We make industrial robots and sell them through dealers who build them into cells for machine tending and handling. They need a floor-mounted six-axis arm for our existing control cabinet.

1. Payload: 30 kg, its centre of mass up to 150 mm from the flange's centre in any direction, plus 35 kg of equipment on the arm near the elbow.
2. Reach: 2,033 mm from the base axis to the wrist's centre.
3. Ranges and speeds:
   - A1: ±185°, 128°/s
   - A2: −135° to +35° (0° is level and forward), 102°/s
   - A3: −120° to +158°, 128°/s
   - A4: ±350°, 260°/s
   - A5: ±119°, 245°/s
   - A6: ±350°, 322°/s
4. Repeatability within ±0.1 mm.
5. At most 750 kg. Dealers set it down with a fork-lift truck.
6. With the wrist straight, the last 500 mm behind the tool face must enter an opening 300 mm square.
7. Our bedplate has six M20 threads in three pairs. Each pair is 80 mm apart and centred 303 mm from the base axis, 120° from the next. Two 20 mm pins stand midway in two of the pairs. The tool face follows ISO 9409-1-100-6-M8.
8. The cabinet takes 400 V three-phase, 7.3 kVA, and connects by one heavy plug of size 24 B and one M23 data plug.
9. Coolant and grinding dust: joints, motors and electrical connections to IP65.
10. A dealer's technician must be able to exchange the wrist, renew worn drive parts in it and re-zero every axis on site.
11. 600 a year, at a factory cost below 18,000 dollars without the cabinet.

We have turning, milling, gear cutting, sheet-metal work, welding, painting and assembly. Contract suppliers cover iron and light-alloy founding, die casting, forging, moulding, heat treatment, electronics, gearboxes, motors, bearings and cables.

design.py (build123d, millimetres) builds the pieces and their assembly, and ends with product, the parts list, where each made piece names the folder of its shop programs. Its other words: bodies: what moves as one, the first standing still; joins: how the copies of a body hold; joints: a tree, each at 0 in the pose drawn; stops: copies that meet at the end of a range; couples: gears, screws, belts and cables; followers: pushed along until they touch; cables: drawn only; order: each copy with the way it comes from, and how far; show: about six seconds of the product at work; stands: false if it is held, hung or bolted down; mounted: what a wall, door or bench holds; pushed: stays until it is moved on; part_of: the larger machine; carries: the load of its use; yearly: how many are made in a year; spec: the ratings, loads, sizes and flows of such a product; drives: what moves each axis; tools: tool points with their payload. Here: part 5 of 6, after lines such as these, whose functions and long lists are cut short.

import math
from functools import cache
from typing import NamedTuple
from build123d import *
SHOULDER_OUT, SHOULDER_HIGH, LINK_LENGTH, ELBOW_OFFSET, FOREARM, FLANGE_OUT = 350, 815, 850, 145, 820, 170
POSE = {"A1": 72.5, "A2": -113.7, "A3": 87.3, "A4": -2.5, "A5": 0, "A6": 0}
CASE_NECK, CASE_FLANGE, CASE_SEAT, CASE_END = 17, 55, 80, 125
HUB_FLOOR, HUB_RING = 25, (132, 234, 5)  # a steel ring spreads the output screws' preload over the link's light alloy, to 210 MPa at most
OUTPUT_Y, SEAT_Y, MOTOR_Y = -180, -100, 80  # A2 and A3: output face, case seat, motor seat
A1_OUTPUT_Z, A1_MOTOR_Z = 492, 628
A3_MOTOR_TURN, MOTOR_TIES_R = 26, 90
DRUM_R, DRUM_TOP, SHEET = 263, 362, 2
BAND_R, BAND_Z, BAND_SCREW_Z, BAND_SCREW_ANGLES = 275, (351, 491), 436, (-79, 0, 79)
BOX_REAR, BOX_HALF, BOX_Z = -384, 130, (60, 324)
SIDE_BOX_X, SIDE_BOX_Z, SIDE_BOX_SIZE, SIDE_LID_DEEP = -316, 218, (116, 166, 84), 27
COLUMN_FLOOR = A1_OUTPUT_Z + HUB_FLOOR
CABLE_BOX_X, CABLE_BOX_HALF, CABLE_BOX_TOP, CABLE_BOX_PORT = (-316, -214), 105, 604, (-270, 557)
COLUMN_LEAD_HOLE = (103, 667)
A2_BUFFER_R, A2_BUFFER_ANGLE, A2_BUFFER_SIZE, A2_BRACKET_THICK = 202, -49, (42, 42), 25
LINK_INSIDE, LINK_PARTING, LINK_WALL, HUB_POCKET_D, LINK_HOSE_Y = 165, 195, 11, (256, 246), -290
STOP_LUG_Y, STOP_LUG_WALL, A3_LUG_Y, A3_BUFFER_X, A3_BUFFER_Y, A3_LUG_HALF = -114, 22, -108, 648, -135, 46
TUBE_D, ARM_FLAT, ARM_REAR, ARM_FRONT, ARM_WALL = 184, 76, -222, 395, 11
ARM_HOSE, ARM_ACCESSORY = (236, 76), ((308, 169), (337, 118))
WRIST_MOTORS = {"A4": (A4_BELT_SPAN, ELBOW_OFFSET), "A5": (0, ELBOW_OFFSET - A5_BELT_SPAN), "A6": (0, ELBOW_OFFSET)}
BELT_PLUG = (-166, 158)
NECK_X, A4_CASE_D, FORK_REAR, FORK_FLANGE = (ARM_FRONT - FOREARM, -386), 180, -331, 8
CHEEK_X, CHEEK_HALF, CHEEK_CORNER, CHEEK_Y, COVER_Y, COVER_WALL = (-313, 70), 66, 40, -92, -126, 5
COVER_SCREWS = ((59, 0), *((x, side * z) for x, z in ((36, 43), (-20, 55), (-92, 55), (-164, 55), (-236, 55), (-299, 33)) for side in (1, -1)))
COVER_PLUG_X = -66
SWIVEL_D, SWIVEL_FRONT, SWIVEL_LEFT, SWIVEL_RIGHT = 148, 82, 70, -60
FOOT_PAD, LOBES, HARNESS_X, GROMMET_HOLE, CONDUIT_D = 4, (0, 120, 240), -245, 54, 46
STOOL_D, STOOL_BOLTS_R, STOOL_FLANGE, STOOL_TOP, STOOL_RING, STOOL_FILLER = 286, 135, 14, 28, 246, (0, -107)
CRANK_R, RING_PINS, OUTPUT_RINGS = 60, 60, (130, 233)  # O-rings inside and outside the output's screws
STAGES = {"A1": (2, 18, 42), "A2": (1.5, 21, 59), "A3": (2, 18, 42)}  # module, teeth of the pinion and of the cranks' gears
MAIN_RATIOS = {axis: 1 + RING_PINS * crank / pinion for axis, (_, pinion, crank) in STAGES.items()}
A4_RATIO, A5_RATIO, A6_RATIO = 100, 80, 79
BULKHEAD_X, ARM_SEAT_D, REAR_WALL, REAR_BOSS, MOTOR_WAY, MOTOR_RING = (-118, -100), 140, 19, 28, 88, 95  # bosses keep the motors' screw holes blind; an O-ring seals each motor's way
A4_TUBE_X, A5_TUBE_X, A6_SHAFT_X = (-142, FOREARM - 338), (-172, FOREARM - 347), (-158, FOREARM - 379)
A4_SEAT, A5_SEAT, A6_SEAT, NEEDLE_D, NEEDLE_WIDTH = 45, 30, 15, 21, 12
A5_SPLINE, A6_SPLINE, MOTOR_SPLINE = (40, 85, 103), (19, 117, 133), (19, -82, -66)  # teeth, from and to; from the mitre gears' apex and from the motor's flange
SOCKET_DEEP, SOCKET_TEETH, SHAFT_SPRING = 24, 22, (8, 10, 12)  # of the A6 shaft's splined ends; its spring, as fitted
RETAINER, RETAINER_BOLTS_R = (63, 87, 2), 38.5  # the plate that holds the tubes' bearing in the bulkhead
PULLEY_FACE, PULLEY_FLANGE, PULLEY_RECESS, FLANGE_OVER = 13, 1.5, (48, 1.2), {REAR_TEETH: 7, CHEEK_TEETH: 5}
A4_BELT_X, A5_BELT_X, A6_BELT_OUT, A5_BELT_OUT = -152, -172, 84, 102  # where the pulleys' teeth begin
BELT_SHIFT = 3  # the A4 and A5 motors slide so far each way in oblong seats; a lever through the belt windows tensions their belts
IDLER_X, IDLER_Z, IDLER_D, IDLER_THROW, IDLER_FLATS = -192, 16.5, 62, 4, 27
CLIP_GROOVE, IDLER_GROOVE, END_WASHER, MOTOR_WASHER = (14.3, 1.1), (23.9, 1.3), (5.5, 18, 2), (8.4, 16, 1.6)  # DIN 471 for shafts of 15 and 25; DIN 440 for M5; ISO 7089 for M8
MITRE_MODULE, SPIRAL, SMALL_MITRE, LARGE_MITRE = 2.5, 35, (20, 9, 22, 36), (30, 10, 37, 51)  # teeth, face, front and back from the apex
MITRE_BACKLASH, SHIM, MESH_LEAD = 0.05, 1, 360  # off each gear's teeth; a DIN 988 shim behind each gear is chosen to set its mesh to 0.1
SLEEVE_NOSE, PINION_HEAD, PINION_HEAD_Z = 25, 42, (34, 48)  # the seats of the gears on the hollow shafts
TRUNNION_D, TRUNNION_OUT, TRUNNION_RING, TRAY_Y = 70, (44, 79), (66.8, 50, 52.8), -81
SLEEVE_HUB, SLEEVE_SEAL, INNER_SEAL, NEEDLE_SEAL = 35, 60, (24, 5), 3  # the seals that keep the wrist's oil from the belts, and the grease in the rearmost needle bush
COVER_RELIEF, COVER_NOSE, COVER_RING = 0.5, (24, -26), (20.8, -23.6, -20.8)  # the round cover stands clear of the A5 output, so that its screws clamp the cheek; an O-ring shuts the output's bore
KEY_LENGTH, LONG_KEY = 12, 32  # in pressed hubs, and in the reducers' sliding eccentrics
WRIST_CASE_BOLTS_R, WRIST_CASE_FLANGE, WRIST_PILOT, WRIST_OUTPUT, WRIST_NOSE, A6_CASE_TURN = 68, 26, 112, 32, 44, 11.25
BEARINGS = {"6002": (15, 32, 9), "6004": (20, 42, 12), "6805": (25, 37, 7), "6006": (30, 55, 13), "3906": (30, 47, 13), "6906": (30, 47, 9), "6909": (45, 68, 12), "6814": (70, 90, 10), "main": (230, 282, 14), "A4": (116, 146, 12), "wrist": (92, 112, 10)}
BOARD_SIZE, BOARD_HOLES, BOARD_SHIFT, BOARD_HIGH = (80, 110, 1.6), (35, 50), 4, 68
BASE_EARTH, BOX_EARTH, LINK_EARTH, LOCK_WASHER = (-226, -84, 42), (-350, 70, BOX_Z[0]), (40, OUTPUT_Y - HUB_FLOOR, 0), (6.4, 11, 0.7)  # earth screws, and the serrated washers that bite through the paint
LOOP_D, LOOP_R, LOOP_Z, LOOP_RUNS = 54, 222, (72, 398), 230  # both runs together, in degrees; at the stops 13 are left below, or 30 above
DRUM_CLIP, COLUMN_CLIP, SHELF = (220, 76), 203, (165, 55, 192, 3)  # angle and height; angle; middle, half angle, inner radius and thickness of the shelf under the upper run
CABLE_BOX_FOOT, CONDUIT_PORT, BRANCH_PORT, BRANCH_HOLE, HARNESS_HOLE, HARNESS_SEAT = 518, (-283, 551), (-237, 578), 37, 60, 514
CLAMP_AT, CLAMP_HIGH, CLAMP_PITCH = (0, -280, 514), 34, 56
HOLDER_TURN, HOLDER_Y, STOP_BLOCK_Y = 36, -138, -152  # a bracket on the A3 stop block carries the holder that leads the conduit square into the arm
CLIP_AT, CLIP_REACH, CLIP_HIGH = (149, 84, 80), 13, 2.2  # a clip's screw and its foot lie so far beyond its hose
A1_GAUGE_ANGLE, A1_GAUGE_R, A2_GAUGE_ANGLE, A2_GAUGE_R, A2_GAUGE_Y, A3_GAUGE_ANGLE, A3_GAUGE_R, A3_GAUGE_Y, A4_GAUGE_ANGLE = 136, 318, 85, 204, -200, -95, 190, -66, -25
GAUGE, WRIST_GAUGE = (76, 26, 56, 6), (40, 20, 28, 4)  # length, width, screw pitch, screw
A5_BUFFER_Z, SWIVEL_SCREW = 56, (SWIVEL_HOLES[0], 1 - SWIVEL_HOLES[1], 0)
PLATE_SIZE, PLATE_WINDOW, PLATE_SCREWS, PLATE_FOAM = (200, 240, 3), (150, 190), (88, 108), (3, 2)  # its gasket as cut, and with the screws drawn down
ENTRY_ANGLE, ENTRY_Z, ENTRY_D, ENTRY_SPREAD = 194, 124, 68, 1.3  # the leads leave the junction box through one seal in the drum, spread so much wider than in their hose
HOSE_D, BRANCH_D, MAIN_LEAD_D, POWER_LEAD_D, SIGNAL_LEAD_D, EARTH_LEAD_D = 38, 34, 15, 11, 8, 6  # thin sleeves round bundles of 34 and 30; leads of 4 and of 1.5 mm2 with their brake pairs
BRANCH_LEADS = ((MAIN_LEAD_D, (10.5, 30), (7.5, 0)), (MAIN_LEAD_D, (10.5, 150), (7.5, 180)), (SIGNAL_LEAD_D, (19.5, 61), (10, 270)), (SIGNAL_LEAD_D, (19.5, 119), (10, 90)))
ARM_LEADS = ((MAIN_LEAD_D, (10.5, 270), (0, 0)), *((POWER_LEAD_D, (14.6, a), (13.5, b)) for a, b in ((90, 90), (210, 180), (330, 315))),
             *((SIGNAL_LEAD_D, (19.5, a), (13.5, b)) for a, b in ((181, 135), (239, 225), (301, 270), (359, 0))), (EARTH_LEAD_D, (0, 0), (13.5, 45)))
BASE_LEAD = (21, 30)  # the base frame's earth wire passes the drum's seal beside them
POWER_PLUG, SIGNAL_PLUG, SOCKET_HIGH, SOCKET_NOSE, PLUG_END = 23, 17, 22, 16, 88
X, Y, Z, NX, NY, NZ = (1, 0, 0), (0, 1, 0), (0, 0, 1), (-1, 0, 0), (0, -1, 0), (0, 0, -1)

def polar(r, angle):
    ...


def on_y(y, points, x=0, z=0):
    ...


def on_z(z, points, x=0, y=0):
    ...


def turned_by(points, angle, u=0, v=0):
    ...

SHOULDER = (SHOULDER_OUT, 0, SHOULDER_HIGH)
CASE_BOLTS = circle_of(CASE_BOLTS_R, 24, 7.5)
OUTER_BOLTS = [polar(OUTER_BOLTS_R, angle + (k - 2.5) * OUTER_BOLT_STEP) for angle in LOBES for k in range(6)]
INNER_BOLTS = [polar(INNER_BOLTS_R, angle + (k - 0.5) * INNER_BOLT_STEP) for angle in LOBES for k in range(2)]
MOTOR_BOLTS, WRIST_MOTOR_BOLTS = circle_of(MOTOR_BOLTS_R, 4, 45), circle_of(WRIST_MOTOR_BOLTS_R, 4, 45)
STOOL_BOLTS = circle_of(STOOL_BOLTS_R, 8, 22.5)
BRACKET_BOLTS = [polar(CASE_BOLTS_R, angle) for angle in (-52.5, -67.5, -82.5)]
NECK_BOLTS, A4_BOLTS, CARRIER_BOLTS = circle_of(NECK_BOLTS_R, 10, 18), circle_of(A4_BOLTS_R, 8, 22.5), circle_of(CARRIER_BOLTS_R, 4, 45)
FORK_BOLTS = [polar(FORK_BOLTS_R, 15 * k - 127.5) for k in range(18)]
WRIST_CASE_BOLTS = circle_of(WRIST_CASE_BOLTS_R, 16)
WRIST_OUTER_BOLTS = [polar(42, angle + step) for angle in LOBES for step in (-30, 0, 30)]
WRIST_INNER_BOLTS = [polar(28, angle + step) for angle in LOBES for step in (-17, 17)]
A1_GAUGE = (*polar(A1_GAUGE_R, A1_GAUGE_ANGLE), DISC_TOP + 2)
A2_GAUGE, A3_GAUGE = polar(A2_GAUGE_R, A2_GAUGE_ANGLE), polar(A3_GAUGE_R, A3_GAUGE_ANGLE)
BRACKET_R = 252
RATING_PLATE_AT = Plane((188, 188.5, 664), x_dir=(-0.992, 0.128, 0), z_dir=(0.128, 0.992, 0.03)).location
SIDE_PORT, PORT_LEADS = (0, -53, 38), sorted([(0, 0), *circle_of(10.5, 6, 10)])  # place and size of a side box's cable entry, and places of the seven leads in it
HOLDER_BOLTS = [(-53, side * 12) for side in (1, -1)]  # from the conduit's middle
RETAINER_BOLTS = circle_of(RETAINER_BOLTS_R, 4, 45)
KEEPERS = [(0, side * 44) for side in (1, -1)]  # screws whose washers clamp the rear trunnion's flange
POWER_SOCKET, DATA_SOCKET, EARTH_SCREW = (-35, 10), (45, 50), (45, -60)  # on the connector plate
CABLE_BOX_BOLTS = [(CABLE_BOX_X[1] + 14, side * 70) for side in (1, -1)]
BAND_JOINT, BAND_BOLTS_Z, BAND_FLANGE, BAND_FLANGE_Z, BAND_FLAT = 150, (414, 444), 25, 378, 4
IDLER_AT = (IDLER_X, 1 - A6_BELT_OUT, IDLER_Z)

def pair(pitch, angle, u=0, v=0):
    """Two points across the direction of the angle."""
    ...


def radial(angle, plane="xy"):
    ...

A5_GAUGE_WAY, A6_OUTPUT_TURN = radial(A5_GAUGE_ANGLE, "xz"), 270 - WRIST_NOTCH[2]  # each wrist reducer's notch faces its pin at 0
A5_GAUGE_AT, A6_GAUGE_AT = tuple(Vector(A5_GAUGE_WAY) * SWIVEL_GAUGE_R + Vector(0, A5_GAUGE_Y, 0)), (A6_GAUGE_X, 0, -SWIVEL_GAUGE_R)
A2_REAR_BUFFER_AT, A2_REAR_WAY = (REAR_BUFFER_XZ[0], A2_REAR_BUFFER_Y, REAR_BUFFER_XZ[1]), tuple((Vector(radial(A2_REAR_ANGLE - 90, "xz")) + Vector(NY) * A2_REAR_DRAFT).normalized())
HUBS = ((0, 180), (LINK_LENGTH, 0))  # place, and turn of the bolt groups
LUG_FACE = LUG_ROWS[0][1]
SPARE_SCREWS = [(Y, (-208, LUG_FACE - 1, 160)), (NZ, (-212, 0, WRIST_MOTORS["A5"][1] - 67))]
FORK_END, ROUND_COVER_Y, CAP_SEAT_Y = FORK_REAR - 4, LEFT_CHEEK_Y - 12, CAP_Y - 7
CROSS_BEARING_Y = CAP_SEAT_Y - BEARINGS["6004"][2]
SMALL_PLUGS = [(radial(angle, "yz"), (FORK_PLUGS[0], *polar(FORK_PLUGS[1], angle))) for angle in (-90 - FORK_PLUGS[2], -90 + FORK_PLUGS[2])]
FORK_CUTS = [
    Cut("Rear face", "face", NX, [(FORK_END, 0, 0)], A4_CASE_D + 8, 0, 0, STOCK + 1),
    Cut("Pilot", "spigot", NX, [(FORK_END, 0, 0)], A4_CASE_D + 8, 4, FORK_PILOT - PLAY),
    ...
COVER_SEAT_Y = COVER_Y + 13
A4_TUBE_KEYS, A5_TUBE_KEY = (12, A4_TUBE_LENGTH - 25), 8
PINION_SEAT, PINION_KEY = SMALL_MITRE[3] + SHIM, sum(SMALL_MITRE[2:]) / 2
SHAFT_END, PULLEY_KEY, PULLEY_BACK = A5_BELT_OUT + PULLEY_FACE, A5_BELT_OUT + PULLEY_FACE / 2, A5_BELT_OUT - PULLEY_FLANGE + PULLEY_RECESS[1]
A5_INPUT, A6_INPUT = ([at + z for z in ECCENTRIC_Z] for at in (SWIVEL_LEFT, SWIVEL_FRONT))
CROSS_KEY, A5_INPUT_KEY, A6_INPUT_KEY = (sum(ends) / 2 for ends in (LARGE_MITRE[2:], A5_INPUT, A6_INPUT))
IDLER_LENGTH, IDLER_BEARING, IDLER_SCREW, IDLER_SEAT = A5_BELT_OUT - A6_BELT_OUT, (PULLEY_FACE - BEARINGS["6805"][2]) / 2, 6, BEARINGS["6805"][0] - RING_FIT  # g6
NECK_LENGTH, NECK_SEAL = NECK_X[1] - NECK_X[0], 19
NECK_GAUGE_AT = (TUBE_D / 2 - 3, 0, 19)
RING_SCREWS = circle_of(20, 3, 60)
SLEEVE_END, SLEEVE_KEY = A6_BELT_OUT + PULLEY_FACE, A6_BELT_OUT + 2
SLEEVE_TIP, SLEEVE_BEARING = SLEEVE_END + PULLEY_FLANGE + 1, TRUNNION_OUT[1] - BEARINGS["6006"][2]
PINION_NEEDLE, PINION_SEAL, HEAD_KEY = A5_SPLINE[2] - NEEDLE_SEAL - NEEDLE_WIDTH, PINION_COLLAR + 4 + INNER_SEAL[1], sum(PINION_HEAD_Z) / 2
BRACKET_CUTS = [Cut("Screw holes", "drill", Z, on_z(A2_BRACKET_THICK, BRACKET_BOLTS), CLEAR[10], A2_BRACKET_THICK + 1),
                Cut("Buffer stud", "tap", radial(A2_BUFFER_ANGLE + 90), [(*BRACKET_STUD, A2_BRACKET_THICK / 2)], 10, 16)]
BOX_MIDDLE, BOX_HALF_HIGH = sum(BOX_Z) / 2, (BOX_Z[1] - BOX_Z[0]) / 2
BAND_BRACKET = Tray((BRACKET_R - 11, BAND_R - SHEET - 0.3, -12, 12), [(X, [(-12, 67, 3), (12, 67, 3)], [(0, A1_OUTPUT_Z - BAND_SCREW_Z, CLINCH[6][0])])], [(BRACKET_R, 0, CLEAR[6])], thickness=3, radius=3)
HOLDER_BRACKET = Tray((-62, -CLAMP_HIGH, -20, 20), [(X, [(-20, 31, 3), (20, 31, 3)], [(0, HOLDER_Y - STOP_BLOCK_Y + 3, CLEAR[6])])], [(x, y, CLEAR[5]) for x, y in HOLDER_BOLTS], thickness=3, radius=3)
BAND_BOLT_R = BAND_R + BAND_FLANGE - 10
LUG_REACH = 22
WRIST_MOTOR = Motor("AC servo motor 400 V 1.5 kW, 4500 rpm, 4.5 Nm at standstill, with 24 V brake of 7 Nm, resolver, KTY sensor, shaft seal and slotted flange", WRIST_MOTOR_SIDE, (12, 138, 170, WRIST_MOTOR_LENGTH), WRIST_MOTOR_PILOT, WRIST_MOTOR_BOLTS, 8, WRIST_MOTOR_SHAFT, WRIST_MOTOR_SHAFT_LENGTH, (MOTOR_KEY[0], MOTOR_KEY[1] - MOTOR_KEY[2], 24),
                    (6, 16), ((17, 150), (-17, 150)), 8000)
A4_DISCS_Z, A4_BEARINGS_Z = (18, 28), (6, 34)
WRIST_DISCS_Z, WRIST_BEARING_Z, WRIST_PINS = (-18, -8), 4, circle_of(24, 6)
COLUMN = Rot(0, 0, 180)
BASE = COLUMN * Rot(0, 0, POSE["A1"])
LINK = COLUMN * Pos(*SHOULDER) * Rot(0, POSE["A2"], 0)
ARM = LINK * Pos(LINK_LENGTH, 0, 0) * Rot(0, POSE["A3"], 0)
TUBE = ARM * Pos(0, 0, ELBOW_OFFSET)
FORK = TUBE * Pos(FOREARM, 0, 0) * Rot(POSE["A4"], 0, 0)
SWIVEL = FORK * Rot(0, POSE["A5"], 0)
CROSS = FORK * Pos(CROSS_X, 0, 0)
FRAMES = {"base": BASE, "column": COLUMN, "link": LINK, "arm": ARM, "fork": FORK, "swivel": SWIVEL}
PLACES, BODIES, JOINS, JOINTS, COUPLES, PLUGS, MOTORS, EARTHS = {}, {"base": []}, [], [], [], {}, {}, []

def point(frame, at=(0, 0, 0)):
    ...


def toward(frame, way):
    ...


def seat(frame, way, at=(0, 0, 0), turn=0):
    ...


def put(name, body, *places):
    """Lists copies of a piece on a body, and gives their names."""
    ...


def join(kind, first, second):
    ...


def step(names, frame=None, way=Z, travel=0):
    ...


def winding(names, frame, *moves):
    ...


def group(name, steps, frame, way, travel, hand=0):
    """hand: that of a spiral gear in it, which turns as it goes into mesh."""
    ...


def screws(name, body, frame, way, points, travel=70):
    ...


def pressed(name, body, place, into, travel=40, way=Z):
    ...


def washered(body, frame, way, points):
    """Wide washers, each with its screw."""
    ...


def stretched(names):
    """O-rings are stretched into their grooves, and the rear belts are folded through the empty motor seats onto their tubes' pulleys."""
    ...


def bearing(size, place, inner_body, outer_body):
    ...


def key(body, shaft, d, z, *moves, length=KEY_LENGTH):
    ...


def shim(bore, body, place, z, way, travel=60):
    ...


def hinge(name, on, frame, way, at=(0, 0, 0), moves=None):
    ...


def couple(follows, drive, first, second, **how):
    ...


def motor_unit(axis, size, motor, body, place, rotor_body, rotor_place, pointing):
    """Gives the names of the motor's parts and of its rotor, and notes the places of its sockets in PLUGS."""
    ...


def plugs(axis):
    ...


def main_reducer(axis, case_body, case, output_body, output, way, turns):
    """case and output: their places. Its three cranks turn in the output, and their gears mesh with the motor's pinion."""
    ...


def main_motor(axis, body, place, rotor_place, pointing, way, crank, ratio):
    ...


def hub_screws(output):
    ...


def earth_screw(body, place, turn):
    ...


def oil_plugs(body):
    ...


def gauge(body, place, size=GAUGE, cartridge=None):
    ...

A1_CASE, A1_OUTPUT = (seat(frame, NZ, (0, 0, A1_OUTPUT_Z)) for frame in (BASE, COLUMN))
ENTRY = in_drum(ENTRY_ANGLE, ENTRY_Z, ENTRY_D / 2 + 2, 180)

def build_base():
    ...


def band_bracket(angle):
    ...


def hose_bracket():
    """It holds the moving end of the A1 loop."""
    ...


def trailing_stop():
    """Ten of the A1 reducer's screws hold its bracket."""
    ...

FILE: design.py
def build_column():
    hinge("A1", "base", COLUMN, NZ, (0, 0, A1_OUTPUT_Z), "column")
    reducer, crank = main_reducer("A1", "base", A1_CASE, "column", A1_OUTPUT, Z, -1)
    column = put("Rotating column", "column", COLUMN)
    plate = put("Rating plate", "column", COLUMN * RATING_PLATE_AT)
    join("glue", plate, column)
    steps = [step(column), pressed("Harness bush", "column", COLUMN * Pos(HARNESS_X, 0, HARNESS_SEAT), column, 130), pressed("Lead grommet", "column", COLUMN * Pos(COLUMN_LEAD_HOLE[0], 197, COLUMN_LEAD_HOLE[1]), column, 60, Y),
             *(one for angle in BAND_SCREW_ANGLES for one in band_bracket(angle)), screws("Button screw", "column", COLUMN, NZ, on_z(A1_OUTPUT_Z - BAND_BRACKET.thickness, [polar(BRACKET_R, angle) for angle in BAND_SCREW_ANGLES]), 90),
             *hose_bracket(), screws("A2 rear buffer", "column", COLUMN, A2_REAR_WAY, [A2_REAR_BUFFER_AT], 30),
             step(put("Band", "column", COLUMN), COLUMN, NZ, 100), step(put("Band closure", "column", COLUMN * Rot(0, 0, 180)), COLUMN, NX, 80),
             *(screws(name, "column", COLUMN * Rot(0, 0, side * BAND_JOINT), (0, side * way, 0), [(BAND_BOLT_R, side * way * SHEET, z) for z in BAND_BOLTS_Z], 30) for side in (1, -1) for name, way in (("Band screw", -1), ("Band nut", 1))),
             *(screws("Band screw", "column", COLUMN, radial(angle), [(*polar(BAND_R, angle), BAND_SCREW_Z)], 60) for angle in BAND_SCREW_ANGLES),
             *oil_plugs("column"), step(plate, COLUMN * RATING_PLATE_AT, Z, 20)]
    motor, floor = COLUMN * Pos(0, 0, A1_MOTOR_Z), COLUMN * Pos(0, 0, COLUMN_FLOOR)
    stool = [step(put("Motor stool", "column", floor)), step(put("Stool O-ring", "column", floor * Pos(0, 0, 0.9)), COLUMN, NZ, 20), screws("Oil plug", "column", motor, Z, [(*STOOL_FILLER, 0)], 30)]
    lowered = winding(["@column"], COLUMN, (0, 0, 12), (*polar(20, COLUMN_CLIP), 0), (0, 0, 200))  # off centre until the loop's clip is past the stop bracket
    return [*reducer, *trailing_stop(), {"group": "column", "steps": steps}, lowered,
            *(screws(name, "column", A1_OUTPUT, NZ, on_z(-HUB_FLOOR, bolts), 200) for name, bolts in (("Reducer screw", OUTER_BOLTS), ("Inner output screw", INNER_BOLTS))),
            *group("stool", stool, COLUMN, Z, 500), screws("Motor screw", "column", floor, Z, on_z(STOOL_FLANGE, STOOL_BOLTS), 480),
            *main_motor("A1", "column", motor * Rot(0, 0, -90), motor, NX, NZ, crank, (1 - MAIN_RATIOS["A1"]) / RING_PINS)]


# ---------------------------------------------------------------- A2 and the link arm
def build_link():
    hinge("A2", "column", LINK, Y, (0, OUTPUT_Y, 0), "link")
    shoulder = COLUMN * Pos(*SHOULDER)
    case, output, bracket = seat(shoulder, Y, (0, OUTPUT_Y, 0)), seat(LINK, Y, (0, OUTPUT_Y, 0), HUBS[0][1]), seat(shoulder, NY, (0, OUTPUT_Y + CASE_FLANGE, 0))
    reducer, crank = main_reducer("A2", "column", case, "link", output, Z, -1)
    link = put("Link arm", "link", LINK)
    steps = [step(link), *(screws("A3 buffer", "link", LINK, way, [(A3_BUFFER_X, A3_BUFFER_Y, way[2] * A3_LUG_HALF)], 40) for way in (Z, NZ)),
             *(pressed("Grommet", "link", seat(LINK, way, (x, LINK_HOSE_Y, 0)), link) for way, x in ((NX, 123), (X, LINK_LENGTH - 118))),
             *earth_screw("link", seat(LINK, NY, LINK_EARTH), 90), *gauge("link", seat(LINK, NY, (A2_GAUGE[0], A2_GAUGE_Y, A2_GAUGE[1]), A2_GAUGE_ANGLE))]
    return [*reducer, screws("Reducer screw", "column", bracket, Z, on_z(0, [p for p in CASE_BOLTS if all(math.dist(p, q) > 1 for q in BRACKET_BOLTS)]), 110),
            step(put("Buffer bracket", "column", bracket), bracket, Z, 110), screws("Bracket screw", "column", bracket, Z, on_z(A2_BRACKET_THICK, BRACKET_BOLTS), 110),
            screws("A2 buffer", "column", bracket, BRACKET_CUTS[-1].way, BRACKET_CUTS[-1].at, 30),
            *group("link", steps, LINK, NY, 250), *hub_screws(output),
            *main_motor("A2", "column", seat(shoulder, Y, (0, MOTOR_Y, 0)), seat(LINK, Y, (0, MOTOR_Y, 0)), NX, Z, crank, -MAIN_RATIOS["A2"] / RING_PINS)]


# ---------------------------------------------------------------- the in-line wrist
def wrist_reducer(axis, case_body, case, output_body, output, input_body, input_place):
    ring, discs = output * Pos(0, 0, WRIST_BEARING_Z), put("Wrist reducer disc", output_body, *(output * Pos(0, 0, z) for z in WRIST_DISCS_Z))
    eccentric, shell, flange = put("Wrist reducer eccentric", input_body, input_place), put("Wrist reducer case", case_body, case), put("Wrist reducer output", output_body, output)
    couple(input_body, axis, eccentric, shell if axis == "A5" else flange, ratio=A5_RATIO if axis == "A5" else -A6_RATIO, unit=True)
    unit = (shell + flange + discs + eccentric + put("Wrist bearing inner ring", output_body, ring)
            + put("Wrist bearing outer ring", case_body, ring) + put("Wrist reducer seal", case_body, case * Pos(0, 0, 24)))
    return group(f"{axis} reducer", [step(unit), stretched(put("Wrist O-ring", case_body, case * Pos(0, 0, -3.35)))], output, Z, 80)


def sleeve_unit(name, body, centre):
    """A mitre sleeve with its pulley, running in a trunnion; one seal runs on its hub, and one on the shaft inside it."""
    place = seat(centre, NY)
    trunnion, sleeve = put("Trunnion", body, place), put("Mitre sleeve", name, place)
    inner, outer = bearing("6006", place * Pos(0, 0, SLEEVE_BEARING), name, body)
    join("press", inner, sleeve), join("press", outer, trunnion)
    steps = [step(trunnion), step(outer + inner, place, NZ, 50), shim(A5_SEAT, name, place, SLEEVE_BEARING - SHIM, NZ), pressed("Seal 35", body, seat(centre, Y, (0, -SLEEVE_SEAL, 0)), trunnion)]
    if body == "swivel":
        pivot_inner, pivot_outer = bearing("6814", place * Pos(0, 0, TRUNNION_OUT[1] - BEARINGS["6814"][2]), body, "fork")
        join("press", trunnion, ["Swivel housing-1"]), join("press", pivot_inner, trunnion), join("press", pivot_outer, ["Wrist fork-1"])
        steps.append(step(pivot_inner + pivot_outer, place, NZ, 50))
    wheel = pressed("A6 cheek pulley", name, seat(centre, Y, (0, -SLEEVE_END, 0)), sleeve, way=NZ)
    gear = pressed("Sleeve mitre gear", name, place, sleeve, way=NZ)
    geared = [step(sleeve), key(name, place, SLEEVE_NOSE, PINION_KEY), gear, *(pressed("Needle bush", name, place * Pos(0, 0, z), sleeve, 80) for z in (SMALL_MITRE[3], SLEEVE_BEARING))]
    steps += [stretched(put("Trunnion O-ring", body, place * Pos(0, 0, sum(TRUNNION_RING[1:]) / 2))), *group(f"{name} and gear", geared, place, NZ, 90), key(name, place, A5_SEAT, SLEEVE_KEY, (4, 0, 0), (0, 0, 40)), wheel,
              pressed("Seal 15", name, seat(centre, Y, (0, -SLEEVE_TIP, 0)), sleeve, way=NZ)]
    hinge(name, body, centre, Y, (0, -SLEEVE_BEARING, 0))
    return group(name, steps, place, Z, 120, int(body == "swivel")), gear["put"], wheel["put"]


def pulley_ring(body, centre):
    place = seat(centre, Y, (0, -SLEEVE_END - PULLEY_FLANGE, 0))
    return [step(put("Pulley ring", body, place), place, NZ, 40), screws("Ring screw", body, place, NZ, on_z(0, RING_SCREWS), 40)]


def cheek_pulley(body, centre, shaft):
    outside, wheel = seat(centre, NY, (0, -SHAFT_END, 0)), pressed("A5 cheek pulley", body, seat(centre, Y, (0, -SHAFT_END, 0)), shaft, way=NZ)
    steps = [step(put("Circlip", body, seat(centre, Y, (0, -PULLEY_BACK, 0))), centre, NY, 30), key(body, seat(centre, Y), A6_SEAT, -PULLEY_KEY, (4, 0, 0), (0, 0, -40)), wheel]
    return steps, wheel["put"], [step(put("Belt washer", body, outside), outside, Z, 20), screws("Short screw", body, outside, Z, [(0, 0, PULLEY_FLANGE)], 30)]


def tensioner(axis, out, drive, wheel, belt):
    """An idler on an eccentric, which is turned by its flats until the belt is taut; one screw clamps both eccentrics."""
    name, place = f"{axis} roller", seat(FORK, NY, (IDLER_X - IDLER_THROW, -out, IDLER_Z))
    idler, eccentric, (inner, outer) = put("Belt idler", name, place), put("Belt eccentric", "fork", place * Pos(0, 0, -1)), bearing("6805", place * Pos(0, 0, IDLER_BEARING), "fork", name)
    join("press", outer, idler), hinge(name, "fork", place, NZ), couple(name, drive, idler, wheel, belt=belt[0], crossed=True)
    return group(name, [step(idler), step(inner + outer, place, NZ, 30), step(eccentric, place, Z, 30), step(put("Idler circlip", "fork", seat(place, NZ, (0, 0, IDLER_BEARING))), place, NZ, 20)], place, Z, 50)


def build_swivel():
    housing, left, front, along = put("Swivel housing", "swivel", SWIVEL), seat(SWIVEL, Y, (0, SWIVEL_LEFT, 0)), seat(SWIVEL, X, (SWIVEL_FRONT, 0, 0)), seat(SWIVEL, X)
    shaft, output = put("A6 input shaft", "A6 input", along), front * Rot(0, 0, A6_OUTPUT_TURN)
    flange = output * Pos(0, 0, WRIST_OUTPUT)
    gear = pressed("Small mitre gear", "A6 input", along, shaft, way=NZ)
    reducer = wrist_reducer("A6", "swivel", output * Rot(0, 0, A6_CASE_TURN), "flange", output, "A6 input", front)
    hinge("A6 input", "swivel", front, Z)
    a6 = [step(shaft), shim(A6_SEAT, "A6 input", along, SMALL_MITRE[3], NZ), key("A6 input", along, A6_SEAT, PINION_KEY), key("A6 input", along, A6_SEAT, A6_INPUT_KEY, length=LONG_KEY), gear, *reducer,
          *washered("A6 input", along, Z, [(0, 0, A6_INPUT[1])])]
    steps = [step(housing), *oil_plugs("swivel"), screws("Swivel screw", "swivel", SWIVEL, NY, [SWIVEL_SCREW], 20), *wrist_reducer("A5", "swivel", left, "fork", left, "A5 input", left), screws("Wrist case screw", "swivel", left, Z, on_z(WRIST_CASE_FLANGE, WRIST_CASE_BOLTS)),
             *group("A6 drive", a6, front, Z, 100), screws("Wrist case screw", "swivel", front, Z, on_z(WRIST_CASE_FLANGE, turned_by(WRIST_CASE_BOLTS, A6_CASE_TURN))),
             step(put("Tool flange", "flange", flange), flange, Z, 30), screws("Flange screw", "flange", flange, Z, on_z(20, WRIST_OUTER_BOLTS), 80),
             *(one for way, at, turn in ((A5_GAUGE_WAY, A5_GAUGE_AT, 90), (NZ, A6_GAUGE_AT, 0)) for one in gauge("swivel", seat(SWIVEL, way, at, turn), WRIST_GAUGE, "Swivel gauge cartridge"))]
    return group("swivel", steps, FORK, X, 300), gear["put"]


def build_shafts():
    """The wrist's two splined inputs: the A5 pinion in its carrier, with the A6 pinion shaft inside it."""
    apex, inner_apex, carrier_at = seat(CROSS, NX), seat(CROSS, NX, turn=180), seat(FORK, X, (FORK_END, 0, 0))
    large, shaft, carrier = put("A5 pinion shaft", "A5 tube", apex), put("A6 pinion shaft", "A6 shaft", inner_apex), put("Pinion carrier", "fork", carrier_at)
    inner, outer = bearing("3906", carrier_at * Pos(0, 0, 6), "A5 tube", "fork")
    small_inner, small_outer = bearing("6002", apex * Pos(0, 0, PINION_SEAT), "A6 shaft", "A5 tube")
    join("press", inner + small_outer, large), join("press", outer, carrier), join("press", small_inner, shaft)
    small = pressed("Small mitre gear", "A6 shaft", inner_apex, shaft, way=NZ)
    a6 = [step(shaft), step(small_inner + small_outer, apex, NZ, 40), shim(A6_SEAT, "A6 shaft", apex, SMALL_MITRE[3], NZ), key("A6 shaft", inner_apex, A6_SEAT, PINION_KEY), small]
    gear = put("A5 pinion", "A5 tube", apex)
    join("glue", gear, large)
    steps = [step(large), key("A5 tube", apex, PINION_HEAD, HEAD_KEY), step(gear, apex, NZ, 40), pressed("Seal 15", "A5 tube", seat(CROSS, X, (-PINION_SEAL, 0, 0)), large),
             pressed("Needle bush", "A5 tube", apex * Pos(0, 0, PINION_NEEDLE), large), shim(A5_SEAT, "A5 tube", apex, LARGE_MITRE[3], Z),
             *group("carrier", [step(carrier), pressed("Seal 30", "fork", carrier_at, carrier, way=NZ), step(outer + inner, FORK, X, 30)], FORK, NX, 70),
             *group("A6 pinion", a6, FORK, X, 130), pressed("Needle seal", "A5 tube", seat(CROSS, X, (-A5_SPLINE[2], 0, 0)), large, 50, NZ)]
    hinge("A5 tube", "fork", carrier_at, Z), hinge("A6 shaft", "fork", carrier_at, Z)
    return [*group("shafts", steps, FORK, NX, 100, -1), screws("Carrier screw", "fork", carrier_at, NZ, on_z(5.5, CARRIER_BOLTS), 40)], gear, small["put"]

def build_wrist():
    hinge("A5", "fork", FORK, Y, moves="swivel"), hinge("A6", "swivel", SWIVEL, X, (SWIVEL_FRONT + WRIST_OUTPUT, 0, 0), "flange")
    fork, across, pivot, cover = put("Wrist fork", "fork", FORK), seat(CROSS, Y), seat(FORK, Y), seat(FORK, Y, (0, ROUND_COVER_Y, 0))
    swivel, a6_gear = build_swivel()
    shafts, tube_gear, shaft_gear = build_shafts()
    cross_shaft, cross_gear, a5_shaft = put("Cross shaft", "cross shaft", across), put("Large mitre gear", "cross shaft", across), put("A5 input shaft", "A5 input", pivot)
    inner, outer = bearing("6004", across * Pos(0, 0, CROSS_BEARING_Y), "cross shaft", "fork")
    join("press", cross_gear + inner, cross_shaft), join("press", outer, fork)
    front_unit, front_gear, front_a6 = sleeve_unit("front sleeve", "swivel", SWIVEL)
    rear_unit, rear_gear, rear_a6 = sleeve_unit("rear sleeve", "fork", CROSS)
    (rear_steps, rear_a5, rear_end), (front_steps, front_a5, front_end) = cheek_pulley("cross shaft", CROSS, cross_shaft), cheek_pulley("A5 input", FORK, a5_shaft)
    a6_belt, a5_belt = (put("Cheek belt", "fork", seat(CROSS, NY, (0, -out, 0))) for out in (A6_BELT_OUT, A5_BELT_OUT))
    lid = put("Cheek cover", "fork", FORK)
    hinge("A5 input", "fork", FORK, Y, (0, SWIVEL_LEFT, 0)), hinge("cross shaft", "fork", CROSS, Y, (0, (CROSS_BEARING_Y + CAP_SEAT_Y) / 2, 0))
    couple("cross shaft", "A5 input", rear_a5, front_a5, belt=a5_belt[0]), couple("A5 tube", "cross shaft", tube_gear, cross_gear, ratio=1)
    couple("front sleeve", "A6 input", front_gear, a6_gear, ratio=1), couple("rear sleeve", "front sleeve", rear_a6, front_a6, belt=a6_belt[0]), couple("A6 shaft", "rear sleeve", shaft_gear, rear_gear, ratio=-1)
    geared = [step(cross_shaft), key("cross shaft", across, A5_SEAT, CROSS_KEY), shim(BEARINGS["6004"][0], "cross shaft", across, CROSS_BEARING_Y - SHIM, Z), step(inner + outer, across, Z, 30)]
    return [step(fork), screws("A5 buffer", "fork", FORK, X, FORK_CUTS[-1].at, 250), *oil_plugs("fork"), *(screws("Grease plug", "fork", FORK, way, [at], 20) for way, at in SMALL_PLUGS), *swivel,
            *group("A5 input", [step(a5_shaft), key("A5 input", pivot, A6_SEAT, A5_INPUT_KEY, length=LONG_KEY)], FORK, NY, 220), *washered("A5 input", pivot, Z, [(0, 0, A5_INPUT[1])]), *front_unit,
            *group("round cover", [step(put("Round cover", "fork", cover)), stretched(put("Cover O-ring", "fork", cover * Pos(0, 0, sum(COVER_RING[1:]) / 2)))], cover, Z, 50),
            screws("Wrist output screw", "fork", cover, Z, on_z(6, WRIST_OUTER_BOLTS)), screws("Cover screw", "fork", cover, Z, on_z(7, WRIST_INNER_BOLTS)), screws("Grease plug", "fork", cover, Z, [(0, 0, 10)], 20),
            winding(cross_gear, FORK, (0, -40, 0), (-140, 0, 0)), *group("cross shaft", geared, FORK, Y, 260),
            *rear_unit, *washered("fork", CROSS, NY, on_y(TRAY_Y, KEEPERS)), *shafts,
            step(a6_belt, FORK, NY, 50), *pulley_ring("rear sleeve", CROSS), *pulley_ring("front sleeve", SWIVEL), *rear_steps, *front_steps,
            pressed("Bearing cap", "fork", across, fork, 70),  # only now: while its pulley is pressed on, the cross shaft stands on an anvil in the cap's seat
            *tensioner("A6", A6_BELT_OUT, "front sleeve", front_a6, a6_belt), step(a5_belt, FORK, NY, 50), *rear_end, *front_end,
            *tensioner("A5", A5_BELT_OUT, "A5 input", front_a5, a5_belt), screws("Tensioner screw", "fork", FORK * Pos(*IDLER_AT), NY, [(0, IDLER_SCREW - 2 * IDLER_LENGTH, 0)]),
            step(put("Cheek gasket", "fork", seat(FORK, NY, (0, CHEEK_Y, 0))), FORK, NY, 50),
            step(lid, FORK, NY, 50), screws("Cover screw", "fork", FORK, NY, on_y(COVER_SEAT_Y, COVER_SCREWS)), pressed("End cap 40", "fork", seat(FORK, NY, (COVER_PLUG_X, COVER_Y, 0)), lid)]


# ---------------------------------------------------------------- the arm, with the drives of A3 to A6
def wrist_motor(axis, turn, rotor_body, rotor_place, hub, hub_at, screw, *shift):
    """hub: the pulley or coupling on its shaft, which the screw holds. shift: it goes in so far off its place, into the slack belt."""
    place = seat(ARM, NX, (ARM_REAR, *WRIST_MOTORS[axis]), turn)
    unit, _ = motor_unit(axis, "Wrist", WRIST_MOTOR, "arm", place, rotor_body, rotor_place, NZ)
    wheel, flange = put(hub, rotor_body, rotor_place * Pos(0, 0, hub_at)), WRIST_MOTOR.ends[0]
    return [screws("Seat O-ring", "arm", place, Z, [(0, 0, -5.7)], 30), {"group": f"{axis} motor", "steps": [step(unit), step(wheel, place, NZ, 50), screw]}, winding([f"@{axis} motor"], ARM, *shift, (-150, 0, 0)),
            screws("Motor washer", "arm", place, Z, on_z(flange, WRIST_MOTOR_BOLTS), 220), screws("Wrist motor screw", "arm", place, Z, on_z(flange + MOTOR_WASHER[2], WRIST_MOTOR_BOLTS), 220), *plugs(axis)], wheel


def build_forearm(housing):
    """The A4 pulley is pressed on while its tube's free front end stands on the press's table."""
    hinge("A4", "arm", FORK, X, (FORK_REAR, 0, 0), "fork"), hinge("A4 tube", "arm", TUBE, X, (BULKHEAD_X[0], 0, 0))
    neck_at, tube_at = seat(TUBE, X, (ARM_FRONT, 0, 0), A4_GAUGE_ANGLE), seat(TUBE, X, (A4_TUBE_X[0], 0, 0))
    carrier_at, case_at = neck_at * Pos(0, 0, NECK_LENGTH - 3), seat(FORK, X, (NECK_X[1] - 3, 0, 0))
    neck, tube, eccentric = put("Wrist neck", "arm", neck_at), put("A4 tube", "A4 tube", tube_at), put("A4 reducer eccentric", "A4 tube", carrier_at * Rot(0, 0, -A4_GAUGE_ANGLE))
    discs = put("A4 reducer disc", "arm", *(carrier_at * Pos(0, 0, z) for z in A4_DISCS_Z))
    case = put("A4 reducer case", "fork", case_at)
    reducer = put("A4 reducer carrier", "arm", carrier_at) + case + eccentric + discs
    reducer += [name for z in A4_BEARINGS_Z for name in put("A4 bearing inner ring", "arm", carrier_at * Pos(0, 0, z)) + put("A4 bearing outer ring", "fork", case_at * Pos(0, 0, z))]
    couple("A4 tube", "A4", eccentric, case, ratio=A4_RATIO, unit=True)
    inner, outer = bearing("6909", seat(TUBE, X, (BULKHEAD_X[0], 0, 0)), "A4 tube", "arm")
    join("press", inner, tube), join("press", outer, housing)
    retainer = seat(TUBE, NX, (BULKHEAD_X[0], 0, 0))
    return [step(outer + inner, ARM, NX, 150), step(put("Bearing retainer", "arm", retainer), ARM, NX, 150), screws("Retainer screw", "arm", retainer, Z, on_z(RETAINER[2], RETAINER_BOLTS), 150), step(tube, ARM, X, 600), key("A4 tube", tube_at, A4_SEAT, A4_TUBE_KEYS[0], (5, 0, 0), (0, 0, -130)),
            pressed("A4 tube pulley", "A4 tube", seat(TUBE, X, (A4_BELT_X, 0, 0)), tube, 140, NZ),
            *group("neck", [step(neck), pressed("Seal 45", "arm", neck_at * Pos(0, 0, NECK_SEAL), neck, way=NZ)], ARM, X, 110),
            screws("Neck screw", "arm", neck_at, Z, on_z(NECK_LENGTH - 9, NECK_BOLTS), 120), key("A4 tube", tube_at, A4_SEAT, A4_TUBE_KEYS[1], (100, 0, 0), length=LONG_KEY), step(reducer, ARM, X, 100),
            screws("A4 reducer screw", "arm", carrier_at, Z, on_z(38, A4_BOLTS), 90), *gauge("arm", seat(neck_at, X, NECK_GAUGE_AT, 90), WRIST_GAUGE)]


def build_wrist_drives():
    """The A5 tube takes its bearing and pulley on the bench, and goes in from the rear; the wrist then plugs into it, and comes off again by its 18 screws alone."""
    tube_at, shaft_at = seat(FORK, X, (A5_TUBE_X[0] - FOREARM, 0, 0)), seat(FORK, X, (A6_SHAFT_X[0] - FOREARM, 0, 0), 180)
    tube, (inner, outer) = put("A5 tube", "A5 tube", tube_at), bearing("6906", seat(TUBE, X, (A4_BELT_X, 0, 0)), "A5 tube", "A4 tube")
    join("press", outer, ["A4 tube pulley-1"]), join("press", inner, tube)
    bench = [step(tube), step(inner + outer, ARM, NX, 50), key("A5 tube", tube_at, A5_SEAT, A5_TUBE_KEY), pressed("A5 tube pulley", "A5 tube", tube_at, tube, way=NZ)]
    belts = {axis: put(f"{axis} belt", "arm", seat(TUBE, X, (x, 0, 0), turn)) for axis, x, turn in (("A4", A4_BELT_X, 0), ("A5", A5_BELT_X, -90))}
    steps = [stretched(belts["A4"]), *group("A5 drive", bench, ARM, NX, 750), stretched(belts["A5"]), *group("wrist", build_wrist(), ARM, X, 150),
             *(winding(put("Fork screw", "fork", seat(FORK, X, (FORK_REAR + FORK_FLANGE, y, z))), FORK, (17, 0, 0), (0, y / 2, z / 2)) for y, z in FORK_BOLTS), step(put("A6 shaft", "A6 shaft", shaft_at), ARM, NX, 700),
             step(put("Shaft spring", "A6 shaft", shaft_at * Pos(0, 0, SOCKET_DEEP)), ARM, NX, 150)]
    for axis, x, turn, shift in (("A4", A4_BELT_X, 180, (0, -BELT_SHIFT, 0)), ("A5", A5_BELT_X, 90, (0, 0, BELT_SHIFT))):
        at, end = (ARM_REAR, *WRIST_MOTORS[axis]), ARM_REAR - x - PULLEY_FACE
        rotor = seat(ARM, NX, at)
        motor, wheel = wrist_motor(axis, turn, f"{axis} rotor", rotor, f"{axis} motor pulley", end, screws(f"{axis} pulley screw", f"{axis} rotor", rotor, NZ, [(0, 0, end)]), shift)
        hinge(f"{axis} rotor", "arm", ARM, X, at), couple(f"{axis} rotor", f"{axis} tube", wheel, [f"{axis} tube pulley-1"], belt=belts[axis][0])
        steps += motor
    rotor = seat(FORK, NX, (ARM_REAR - FOREARM, 0, 0), 180)
    return [*steps, *wrist_motor("A6", 0, "A6 shaft", rotor, "Coupling", 0, screws("Coupling screw", "A6 shaft", rotor, NZ, [(0, 0, MOTOR_SPLINE[1])]))[0]]


def conduit_holder():
    thick = HOLDER_BRACKET.thickness
    place = ARM * Plane((ARM_HOSE[0], STOP_BLOCK_Y - thick, ARM_HOSE[1]), x_dir=radial(HOLDER_TURN, "xz"), z_dir=Y).location
    foot = place * Plane((-CLAMP_HIGH, 0, HOLDER_Y - STOP_BLOCK_Y + thick), x_dir=Z, z_dir=X).location
    steps = [step(put("Holder bracket", "arm", place)), step(put("Conduit holder", "arm", foot), foot, Z, 30), screws("Button screw", "arm", foot, NZ, [(0, 0, -thick)], 20)]
    return [*group("conduit holder", steps, ARM, NY, 80), screws("Short screw", "arm", place, NZ, on_z(0, HOLDER_BOLTS), 30)]


def build_arm():
    hinge("A3", "link", ARM, Y, (0, OUTPUT_Y, 0), "arm")
    housing, elbow = put("Arm housing", "arm", ARM), LINK * Pos(LINK_LENGTH, 0, 0)
    case, output = seat(ARM, Y, (0, OUTPUT_Y, 0)), seat(elbow, Y, (0, OUTPUT_Y, 0), HUBS[1][1])
    reducer, crank = main_reducer("A3", "arm", case, "link", output, Z, 1)
    clip = seat(ARM, Y, CLIP_AT)
    steps = [step(housing), *oil_plugs("arm"), *build_forearm(housing), *build_wrist_drives(),
             *(pressed("End cap 52", "arm", seat(ARM, way, (BELT_PLUG[0], y, BELT_PLUG[1])), housing) for way, y in ((Y, LUG_FACE), (NY, -ARM_FLAT))),
             *(pressed("Grommet", "arm", seat(ARM, way, (ARM_HOSE[0], way[1] * ARM_FLAT, ARM_HOSE[1])), housing) for way in (Y, NY)),
             *(screws("Blanking screw", "arm", ARM, way, [at], 30) for way, at in SPARE_SCREWS),
             step(put("Hose clip", "arm", clip), clip, Z, 30), screws("Button screw", "arm", clip, Z, [(0, 0, 2)], 50), *gauge("arm", seat(ARM, Y, (A3_GAUGE[0], A3_GAUGE_Y, A3_GAUGE[1]), -A3_GAUGE_ANGLE)),
             *reducer, screws("Reducer screw", "arm", case, NZ, on_z(CASE_FLANGE, CASE_BOLTS), 110), *conduit_holder(),
             *main_motor("A3", "arm", seat(ARM, Y, (0, MOTOR_Y, 0), 180 + A3_MOTOR_TURN), seat(elbow, Y, (0, MOTOR_Y, 0)), X, Z, crank, -MAIN_RATIOS["A3"] / RING_PINS)]
    return [*group("arm", steps, ARM, Y, 300), *hub_screws(output)]


# ---------------------------------------------------------------- cable box, clamp and protectors
SHOULDER_BALL, ELBOW_BALL = ((-120, -322, 74), (0.75, 0.02, -0.66)), ((886, -341, -98), (0.46, -0.02, -0.89))  # on the link: place and way of the conduit
CABLE_PORTS = [(CABLE_BOX_PORT[0], CABLE_BOX_HALF, CABLE_BOX_PORT[1]), (CONDUIT_PORT[0], -CABLE_BOX_HALF, CONDUIT_PORT[1])]


def build_fittings():
    box, clamp = put("Cable box", "column", seat(COLUMN, NZ, (0, 0, CABLE_BOX_TOP))), COLUMN * Pos(*CLAMP_AT)
    balls = put("Conduit ball", "link", *(LINK * Plane(at, z_dir=way).location for at, way in (SHOULDER_BALL, ELBOW_BALL)))
    return [step(box, COLUMN, NX, 150), *(screws(name, "column", COLUMN, Z, on_z(CABLE_BOX_TOP + z, CABLE_BOX_BOLTS), 30) for name, z in (("Serrated washer", 0), ("Button screw", LOCK_WASHER[2]))),
            *(pressed("Grommet", "column", seat(COLUMN, way, at), box) for way, at in zip((Y, NY), CABLE_PORTS)),
            pressed("Branch bush", "column", seat(COLUMN, NY, (BRANCH_PORT[0], -CABLE_BOX_HALF, BRANCH_PORT[1])), box), *gauge("column", seat(COLUMN, Z, A1_GAUGE, A1_GAUGE_ANGLE)),
            step(put("Conduit clamp", "column", clamp), clamp, Z, 60), screws("Button screw", "column", clamp, Z, on_z(4, pair(CLAMP_PITCH, 90)), 80), step(balls, LINK, NY, 100)]


ORDER = [*build_base(), *build_column(), *build_link(), *build_arm(), *build_fittings()]


# ================================================================ the harness
def cable(d, *points, finish="black rubber"):
    """Each point: body, place, and the way that the cable runs there if its neighbours don't set it."""
    spots = [Vector(point(FRAMES[body], at)) for body, at, *_ in points]
    ways = [Vector(toward(FRAMES[p[0]], p[2])) if len(p) > 2 else (spots[min(k + 1, len(spots) - 1)] - spots[k]).normalized() + (spots[k] - spots[max(k - 1, 0)]).normalized() if 0 < k < len(spots) - 1
            else spots[min(k + 1, len(spots) - 1)] - spots[max(k - 1, 0)] for k, p in enumerate(points)]
    return {"d": d, "finish": finish, "through": [[p[0], [round(v, 2) for v in spot], [round(v, 3) for v in way.normalized()]] for p, spot, way in zip(points, spots, ways)]}


def on(body, *places):
    return [(body, *at) if isinstance(at[0], tuple) else (body, at) for at in places]


def motor_leads(axis, *routes):
    """From the power plug and the resolver plug along their routes."""
    leads = []
    for (body, socket), d, route in zip(PLUGS[axis], (MAIN_LEAD_D if axis in STAGES else POWER_LEAD_D, SIGNAL_LEAD_D), routes):
        local = FRAMES[body].inverse() * socket
        leads.append(cable(d, *on(body, *((tuple(point(local, (x, 0, SOCKET_HIGH))), tuple(toward(local, X))) for x in (PLUG_END - 4, PLUG_END + 4)), *route)))
    return leads


HOSE_END, BRANCH_END, PORTS_Y = (-178, 124, 22), (160, -20, COLUMN_LEAD_HOLE[1]), -86
LEAD_X, LEAD_Z = COLUMN_LEAD_HOLE
LOOP_TURN = (LOOP_RUNS + DRUM_CLIP[0] + COLUMN_CLIP - POSE["A1"]) / 2
DRUM_END, COLUMN_END = (DRUM_R - SHEET - CLIP_HIGH - LOOP_D / 2, DRUM_CLIP[0] - 3, DRUM_CLIP[1]), (LOOP_R, COLUMN_CLIP - 3, LOOP_Z[1])
SOCKET_BACK = BOX_REAR - PLATE_FOAM[1] + 19


def round_a1(r, angle, z, turn, place=(0, 0)):
    """A point of a run round the A1 axis, and its way; place: of a lead in it."""
    out, down = polar(*place)
    return (*polar(r + out, angle), z - down), radial(angle + turn)


def loop_turn(angle):
    """A point of the loop's turn, so many degrees up from its lower run."""
    radius = (LOOP_Z[1] - LOOP_Z[0]) / 2
    down, ahead = polar(radius, angle)
    return (*polar(LOOP_R, LOOP_TURN + math.degrees(ahead / LOOP_R)), LOOP_Z[0] + radius - down)


def riser_lead(port, d, in_loop, in_port):
    """From the loop's moving end it turns up through the column's bush, and over into its port."""
    (out, left), (rear, up) = polar(*in_loop), polar(*in_port)
    return cable(d, *on("column", round_a1(*COLUMN_END, -90, in_loop), ((HARNESS_X - out, left, HARNESS_SEAT - 10), Z), ((port[0] - rear, PORTS_Y, port[1] + up), NY)))


def through_entry(place):
    """Into the junction box, through a lead's hole in the drum's seal."""
    local, (out, down) = BASE.inverse() * ENTRY, polar(ENTRY_SPREAD * place[0], place[1])
    return [(tuple(point(local, (out, -down, z))), tuple(toward(local, NZ))) for z in (3, -12)]


def from_loop(in_loop):
    """Out of the loop's fixed end, and through the drum."""
    return [round_a1(*DRUM_END, -90, in_loop), *through_entry(in_loop)]


def power_lead(k, d, place):
    """It crosses the junction box in two even bends, to its contacts in the power socket."""
    route, end = from_loop(place), Vector(SOCKET_BACK, -POWER_SOCKET[0] + 8, BOX_MIDDLE + POWER_SOCKET[1] + 16 * k - 40)
    start = Vector(route[-1][0])
    return cable(d, *on("base", *route, (tuple((start + end) / 2), (0, end.Y - start.Y, end.Z - start.Z)), (tuple(end), NX)))


def box_lead(side, lead, start, end):
    """Through a side box's cable entry and over the edge of what it holds; end: in the box's frame."""
    (x, y), lane, way = PORT_LEADS[lead], 9 * (lead - 3), (0, side, 0)
    at = lambda x, y, z: (SIDE_BOX_X - side * x, side * (BOX_HALF + z), SIDE_BOX_Z + y)
    return cable(SIGNAL_LEAD_D, *on("base", *start, *((at(x, SIDE_PORT[1] + y, z), way) for z in (-8, 10)), at(lane, -65, 50), at(lane, -58, 78), at(*end)))


def lug_end(index, sign=1):
    body, lug = EARTHS[index]
    local = FRAMES[body].inverse() * lug
    return tuple(point(local, (LUG_REACH, 0, 3.2))), tuple(toward(local, (sign, 0, 0)))


def earth_wire(body, *route):
    return cable(EARTH_LEAD_D, *on(body, *route), finish="green rubber")


POWER_LEADS, RESOLVER_LEADS = ([lead[:2] for lead in (*BRANCH_LEADS, *ARM_LEADS) if lead[0] in sizes] for sizes in ((MAIN_LEAD_D, POWER_LEAD_D), (SIGNAL_LEAD_D,)))
CABLES = [
    *(power_lead(k, *lead) for k, lead in enumerate(POWER_LEADS)),
    *(box_lead(1, k, [*from_loop(place), (-304 + 3 * k, 10, 128 + 6 * k)], (-27, 14 * k - 35 + BOARD_SHIFT, 83)) for k, (_, place) in enumerate(RESOLVER_LEADS)),
    box_lead(1, 6, [((BOX_REAR - PLATE_FOAM[1] + 11, -DATA_SOCKET[0], BOX_MIDDLE + DATA_SOCKET[1]), X), (-335, -10, 245), (-326, 76, 178)], (18, -38, 81)),
    *(box_lead(-1, k, [((SOCKET_BACK, -POWER_SOCKET[0] - 8, BOX_MIDDLE + POWER_SOCKET[1] + 14 * k - 42), X)], (7 * (k - 3), -36, 82)) for k in range(len(PORT_LEADS))),
    cable(LOOP_D, *on("base", round_a1(*DRUM_END, 90), round_a1(DRUM_END[0], DRUM_CLIP[0] + 3, DRUM_END[2], 90), *(round_a1(LOOP_R, angle, LOOP_Z[0], 90) for angle in (266, LOOP_TURN)), *map(loop_turn, range(30, 180, 30))),
          *on("column", *(round_a1(LOOP_R, angle, LOOP_Z[1], -90) for angle in (LOOP_TURN + POSE["A1"], 330, 300, 270, 240, COLUMN_CLIP + 3, COLUMN_END[1])))),
    *(riser_lead(port, *lead) for port, leads in ((BRANCH_PORT, BRANCH_LEADS), (CONDUIT_PORT, ARM_LEADS)) for lead in leads),
    cable(CONDUIT_D, *on("column", *(((CONDUIT_PORT[0], y, CONDUIT_PORT[1]), NY) for y in (PORTS_Y, -120)), (-243, -208, 548), (-137, -260, 545), *(((x, CLAMP_AT[1], CLAMP_AT[2] + CLAMP_HIGH), X) for x in (-20, 20)), (142, -290, 541), (250, -304, 566)),
          *on("link", SHOULDER_BALL, (-10, -306, 12), *(((x, LINK_HOSE_Y, 0), X) for x in (105, 420, LINK_LENGTH - 100)), (833, -313, -23), ELBOW_BALL),
          *on("arm", (172, -321, 54), (224, -255, 70), *(((ARM_HOSE[0], y, ARM_HOSE[1]), Y) for y in (HOLDER_Y - 18, 86)))),
    cable(HOSE_D, *on("arm", ((ARM_HOSE[0], 70, ARM_HOSE[1]), Y), (218, 108, 88), *(((CLIP_AT[0] + x, CLIP_AT[1] + HOSE_D / 2 + CLIP_HIGH, CLIP_AT[2] + HOSE_D / 2 + CLIP_REACH), NX) for x in (10, -10)), (50, 116, 138), (-32, 121, 130), (-102, 118, 82), HOSE_END)),
    cable(BRANCH_D, *on("column", *(((BRANCH_PORT[0], y, BRANCH_PORT[1]), NY) for y in (PORTS_Y, -112)), (-190, -192, 586), (-105, -226, 572), (0, -235, 569), (92, -222, 568), (128, -198, 618), ((LEAD_X + 3, -150, LEAD_Z - 4), Y), (122, -90, LEAD_Z), BRANCH_END)),
    *motor_leads("A1", [(-108, 96, 752), (-50, 122, 722), (50, 120, 690), (135, 50, 676), BRANCH_END], [(-112, 122, 808), (-100, 128, 770), (-48, 130, 736), (50, 128, 702), (140, 56, 684), BRANCH_END]),
    *motor_leads("A2", [(215, 222, 915), (140, 243, 850), (104, 247, 765), (100, 232, 692), ((LEAD_X + 4, 190, LEAD_Z + 6), NY), (135, 110, LEAD_Z + 3), BRANCH_END],
                 [(190, 278, 906), (122, 268, 828), (92, 256, 745), (94, 232, 680), ((LEAD_X - 3, 190, LEAD_Z - 6), NY), (128, 108, LEAD_Z - 8), BRANCH_END]),
    *motor_leads("A3", [(-185, 190, -25), (-205, 150, 0), HOSE_END], [(-170, 262, -50), (-212, 200, -10), (-208, 146, 12), HOSE_END]),
    *motor_leads("A4", [(-232, 118, 46), HOSE_END], [(-232, 138, 48), HOSE_END]),
    *motor_leads("A5", [(-232, 100, -4), HOSE_END], [(-232, 100, 20), HOSE_END]),
    *motor_leads("A6", [(-248, -10, 236), (-244, -66, 214), (-244, -74, 140), (-244, -58, 78), (-244, 10, 73), (-238, 78, 66), HOSE_END], [(-262, -42, 224), (-257, -70, 196), (-257, -72, 140), (-257, -56, 78), (-257, 10, 73), (-244, 80, 54), HOSE_END]),

    earth_wire("base", ((SOCKET_BACK, -POWER_SOCKET[0], BOX_MIDDLE + POWER_SOCKET[1] - 50), X), (-345, 14, 140), lug_end(0, -1)),  # from the power socket's PE contact
    earth_wire("base", *from_loop((0, 0)), (-330, -58, 175), lug_end(1, -1)),
    earth_wire("base", lug_end(2), (-352, -100, 124), *((at, tuple(-v for v in way)) for at, way in through_entry(BASE_LEAD)[::-1]), (-226, -48, 84), lug_end(4, -1)),
    earth_wire("base", lug_end(3), (-362, -20, 84), lug_end(5, -1)),
    earth_wire("link", ((105, LINK_HOSE_Y + CONDUIT_D / 2, 0), NX), (70, -250, 36), (42, -226, 44), lug_end(6, -1))]


def copies(name, piece):
    return [place * piece for place in PLACES[name]]


ORANGE, BLACK, BLACKENED = "#f07818 paint", "black paint", "blackened steel"
IRON, LIGHT_ALLOY, BAR_ALLOY, SHEET_STEEL = "ductile iron", "aluminium A356", "aluminium 6061-T6", "steel DC01"
STEEL, GEAR_STEEL, PLATE_STEEL = "steel C45", "case-hardening steel 16MnCr5", "structural steel S355"
MADE = {
    "Base frame": (IRON, ORANGE),
    "Drum": (SHEET_STEEL, BLACK),
    "Junction box": (SHEET_STEEL, BLACK),
    "Side box": (LIGHT_ALLOY, BLACK),
    "Side lid": (LIGHT_ALLOY, BLACK),
    "Box gasket": ("rubber NBR", "black rubber"),
    "Connector plate": ("aluminium 5052-H32", BLACK),
    "Resolver board": ("FR4", "green plastic"),
    "Rotating column": (IRON, ORANGE),
    "Band": (SHEET_STEEL, ORANGE),
    "Band closure": (SHEET_STEEL, ORANGE),
    "Band bracket": (SHEET_STEEL, ORANGE),
    "Cable box": (SHEET_STEEL, BLACK),
    "Rating plate": ("aluminium 5052-H32", "aluminium"),
    "Motor stool": (LIGHT_ALLOY, ORANGE),
    "Input pinion": (GEAR_STEEL, "steel"),
    "A2 pinion": (GEAR_STEEL, "steel"),
    "Buffer bracket": (PLATE_STEEL, BLACK),
    "Gauge holder": (BAR_ALLOY, "aluminium"),
    "Link arm": (LIGHT_ALLOY, ORANGE),
    "Arm housing": (LIGHT_ALLOY, ORANGE),
    "A4 tube": (STEEL, "steel"),
    "A5 tube": (STEEL, "steel"),
    "A6 shaft": (STEEL, "steel"),
    "Coupling": (STEEL, "steel"),
    "A4 motor pulley": (STEEL, "steel"),
    "A5 motor pulley": (STEEL, "steel"),
    "A4 tube pulley": (STEEL, "steel"),
    "A5 tube pulley": (STEEL, "steel"),
    "Wrist neck": (STEEL, ORANGE),
    "Wrist gauge holder": (BAR_ALLOY, ORANGE),
    "Wrist fork": (LIGHT_ALLOY, ORANGE),
    "Cheek cover": (LIGHT_ALLOY, ORANGE),
    "Round cover": (STEEL, ORANGE),
    "Bearing cap": (BAR_ALLOY, "aluminium"),
    "Pinion carrier": (STEEL, "steel"),
    "Trunnion": (STEEL, "steel"),
    "Cross shaft": (GEAR_STEEL, "steel"),
    "A5 input shaft": (GEAR_STEEL, "steel"),
    "A6 input shaft": (STEEL, "steel"),
    "Mitre sleeve": (GEAR_STEEL, "steel"),
    "A5 cheek pulley": (STEEL, "steel"),
    "A6 cheek pulley": (STEEL, "steel"),
    "Belt eccentric": (STEEL, "steel"),
    "Cheek gasket": ("rubber NBR", "black rubber"),
    "Belt washer": (SHEET_STEEL, "zinc steel"),
    "Swivel housing": (IRON, ORANGE),
    "Tool flange": (STEEL, BLACKENED),
    "A5 pinion shaft": (GEAR_STEEL, "steel"),
    "A6 pinion shaft": (GEAR_STEEL, "steel"),
    "Belt idler": (STEEL, "steel"),
    "Pulley ring": (SHEET_STEEL, "zinc steel"),
    "Pressure ring": (PLATE_STEEL, ORANGE),
    "Stop bracket": (PLATE_STEEL, BLACK),
    "Stop slider": (PLATE_STEEL, BLACK),
    "Gauge post": (PLATE_STEEL, BLACK),
    "Loop shelf": (SHEET_STEEL, BLACK),
    "Hose bracket": (SHEET_STEEL, ORANGE),
    "Bearing retainer": (SHEET_STEEL, "zinc steel"),
    "Drum cover": (SHEET_STEEL, BLACK),
    "Plate gasket": ("foam", "black rubber"),
    "Gauge foot": (PLATE_STEEL, BLACK),
    "Crush tube": ("mild steel S235", BLACK),
    "Stop keeper": (SHEET_STEEL, "zinc steel"),
    "Holder bracket": (SHEET_STEEL, "zinc steel"),
}
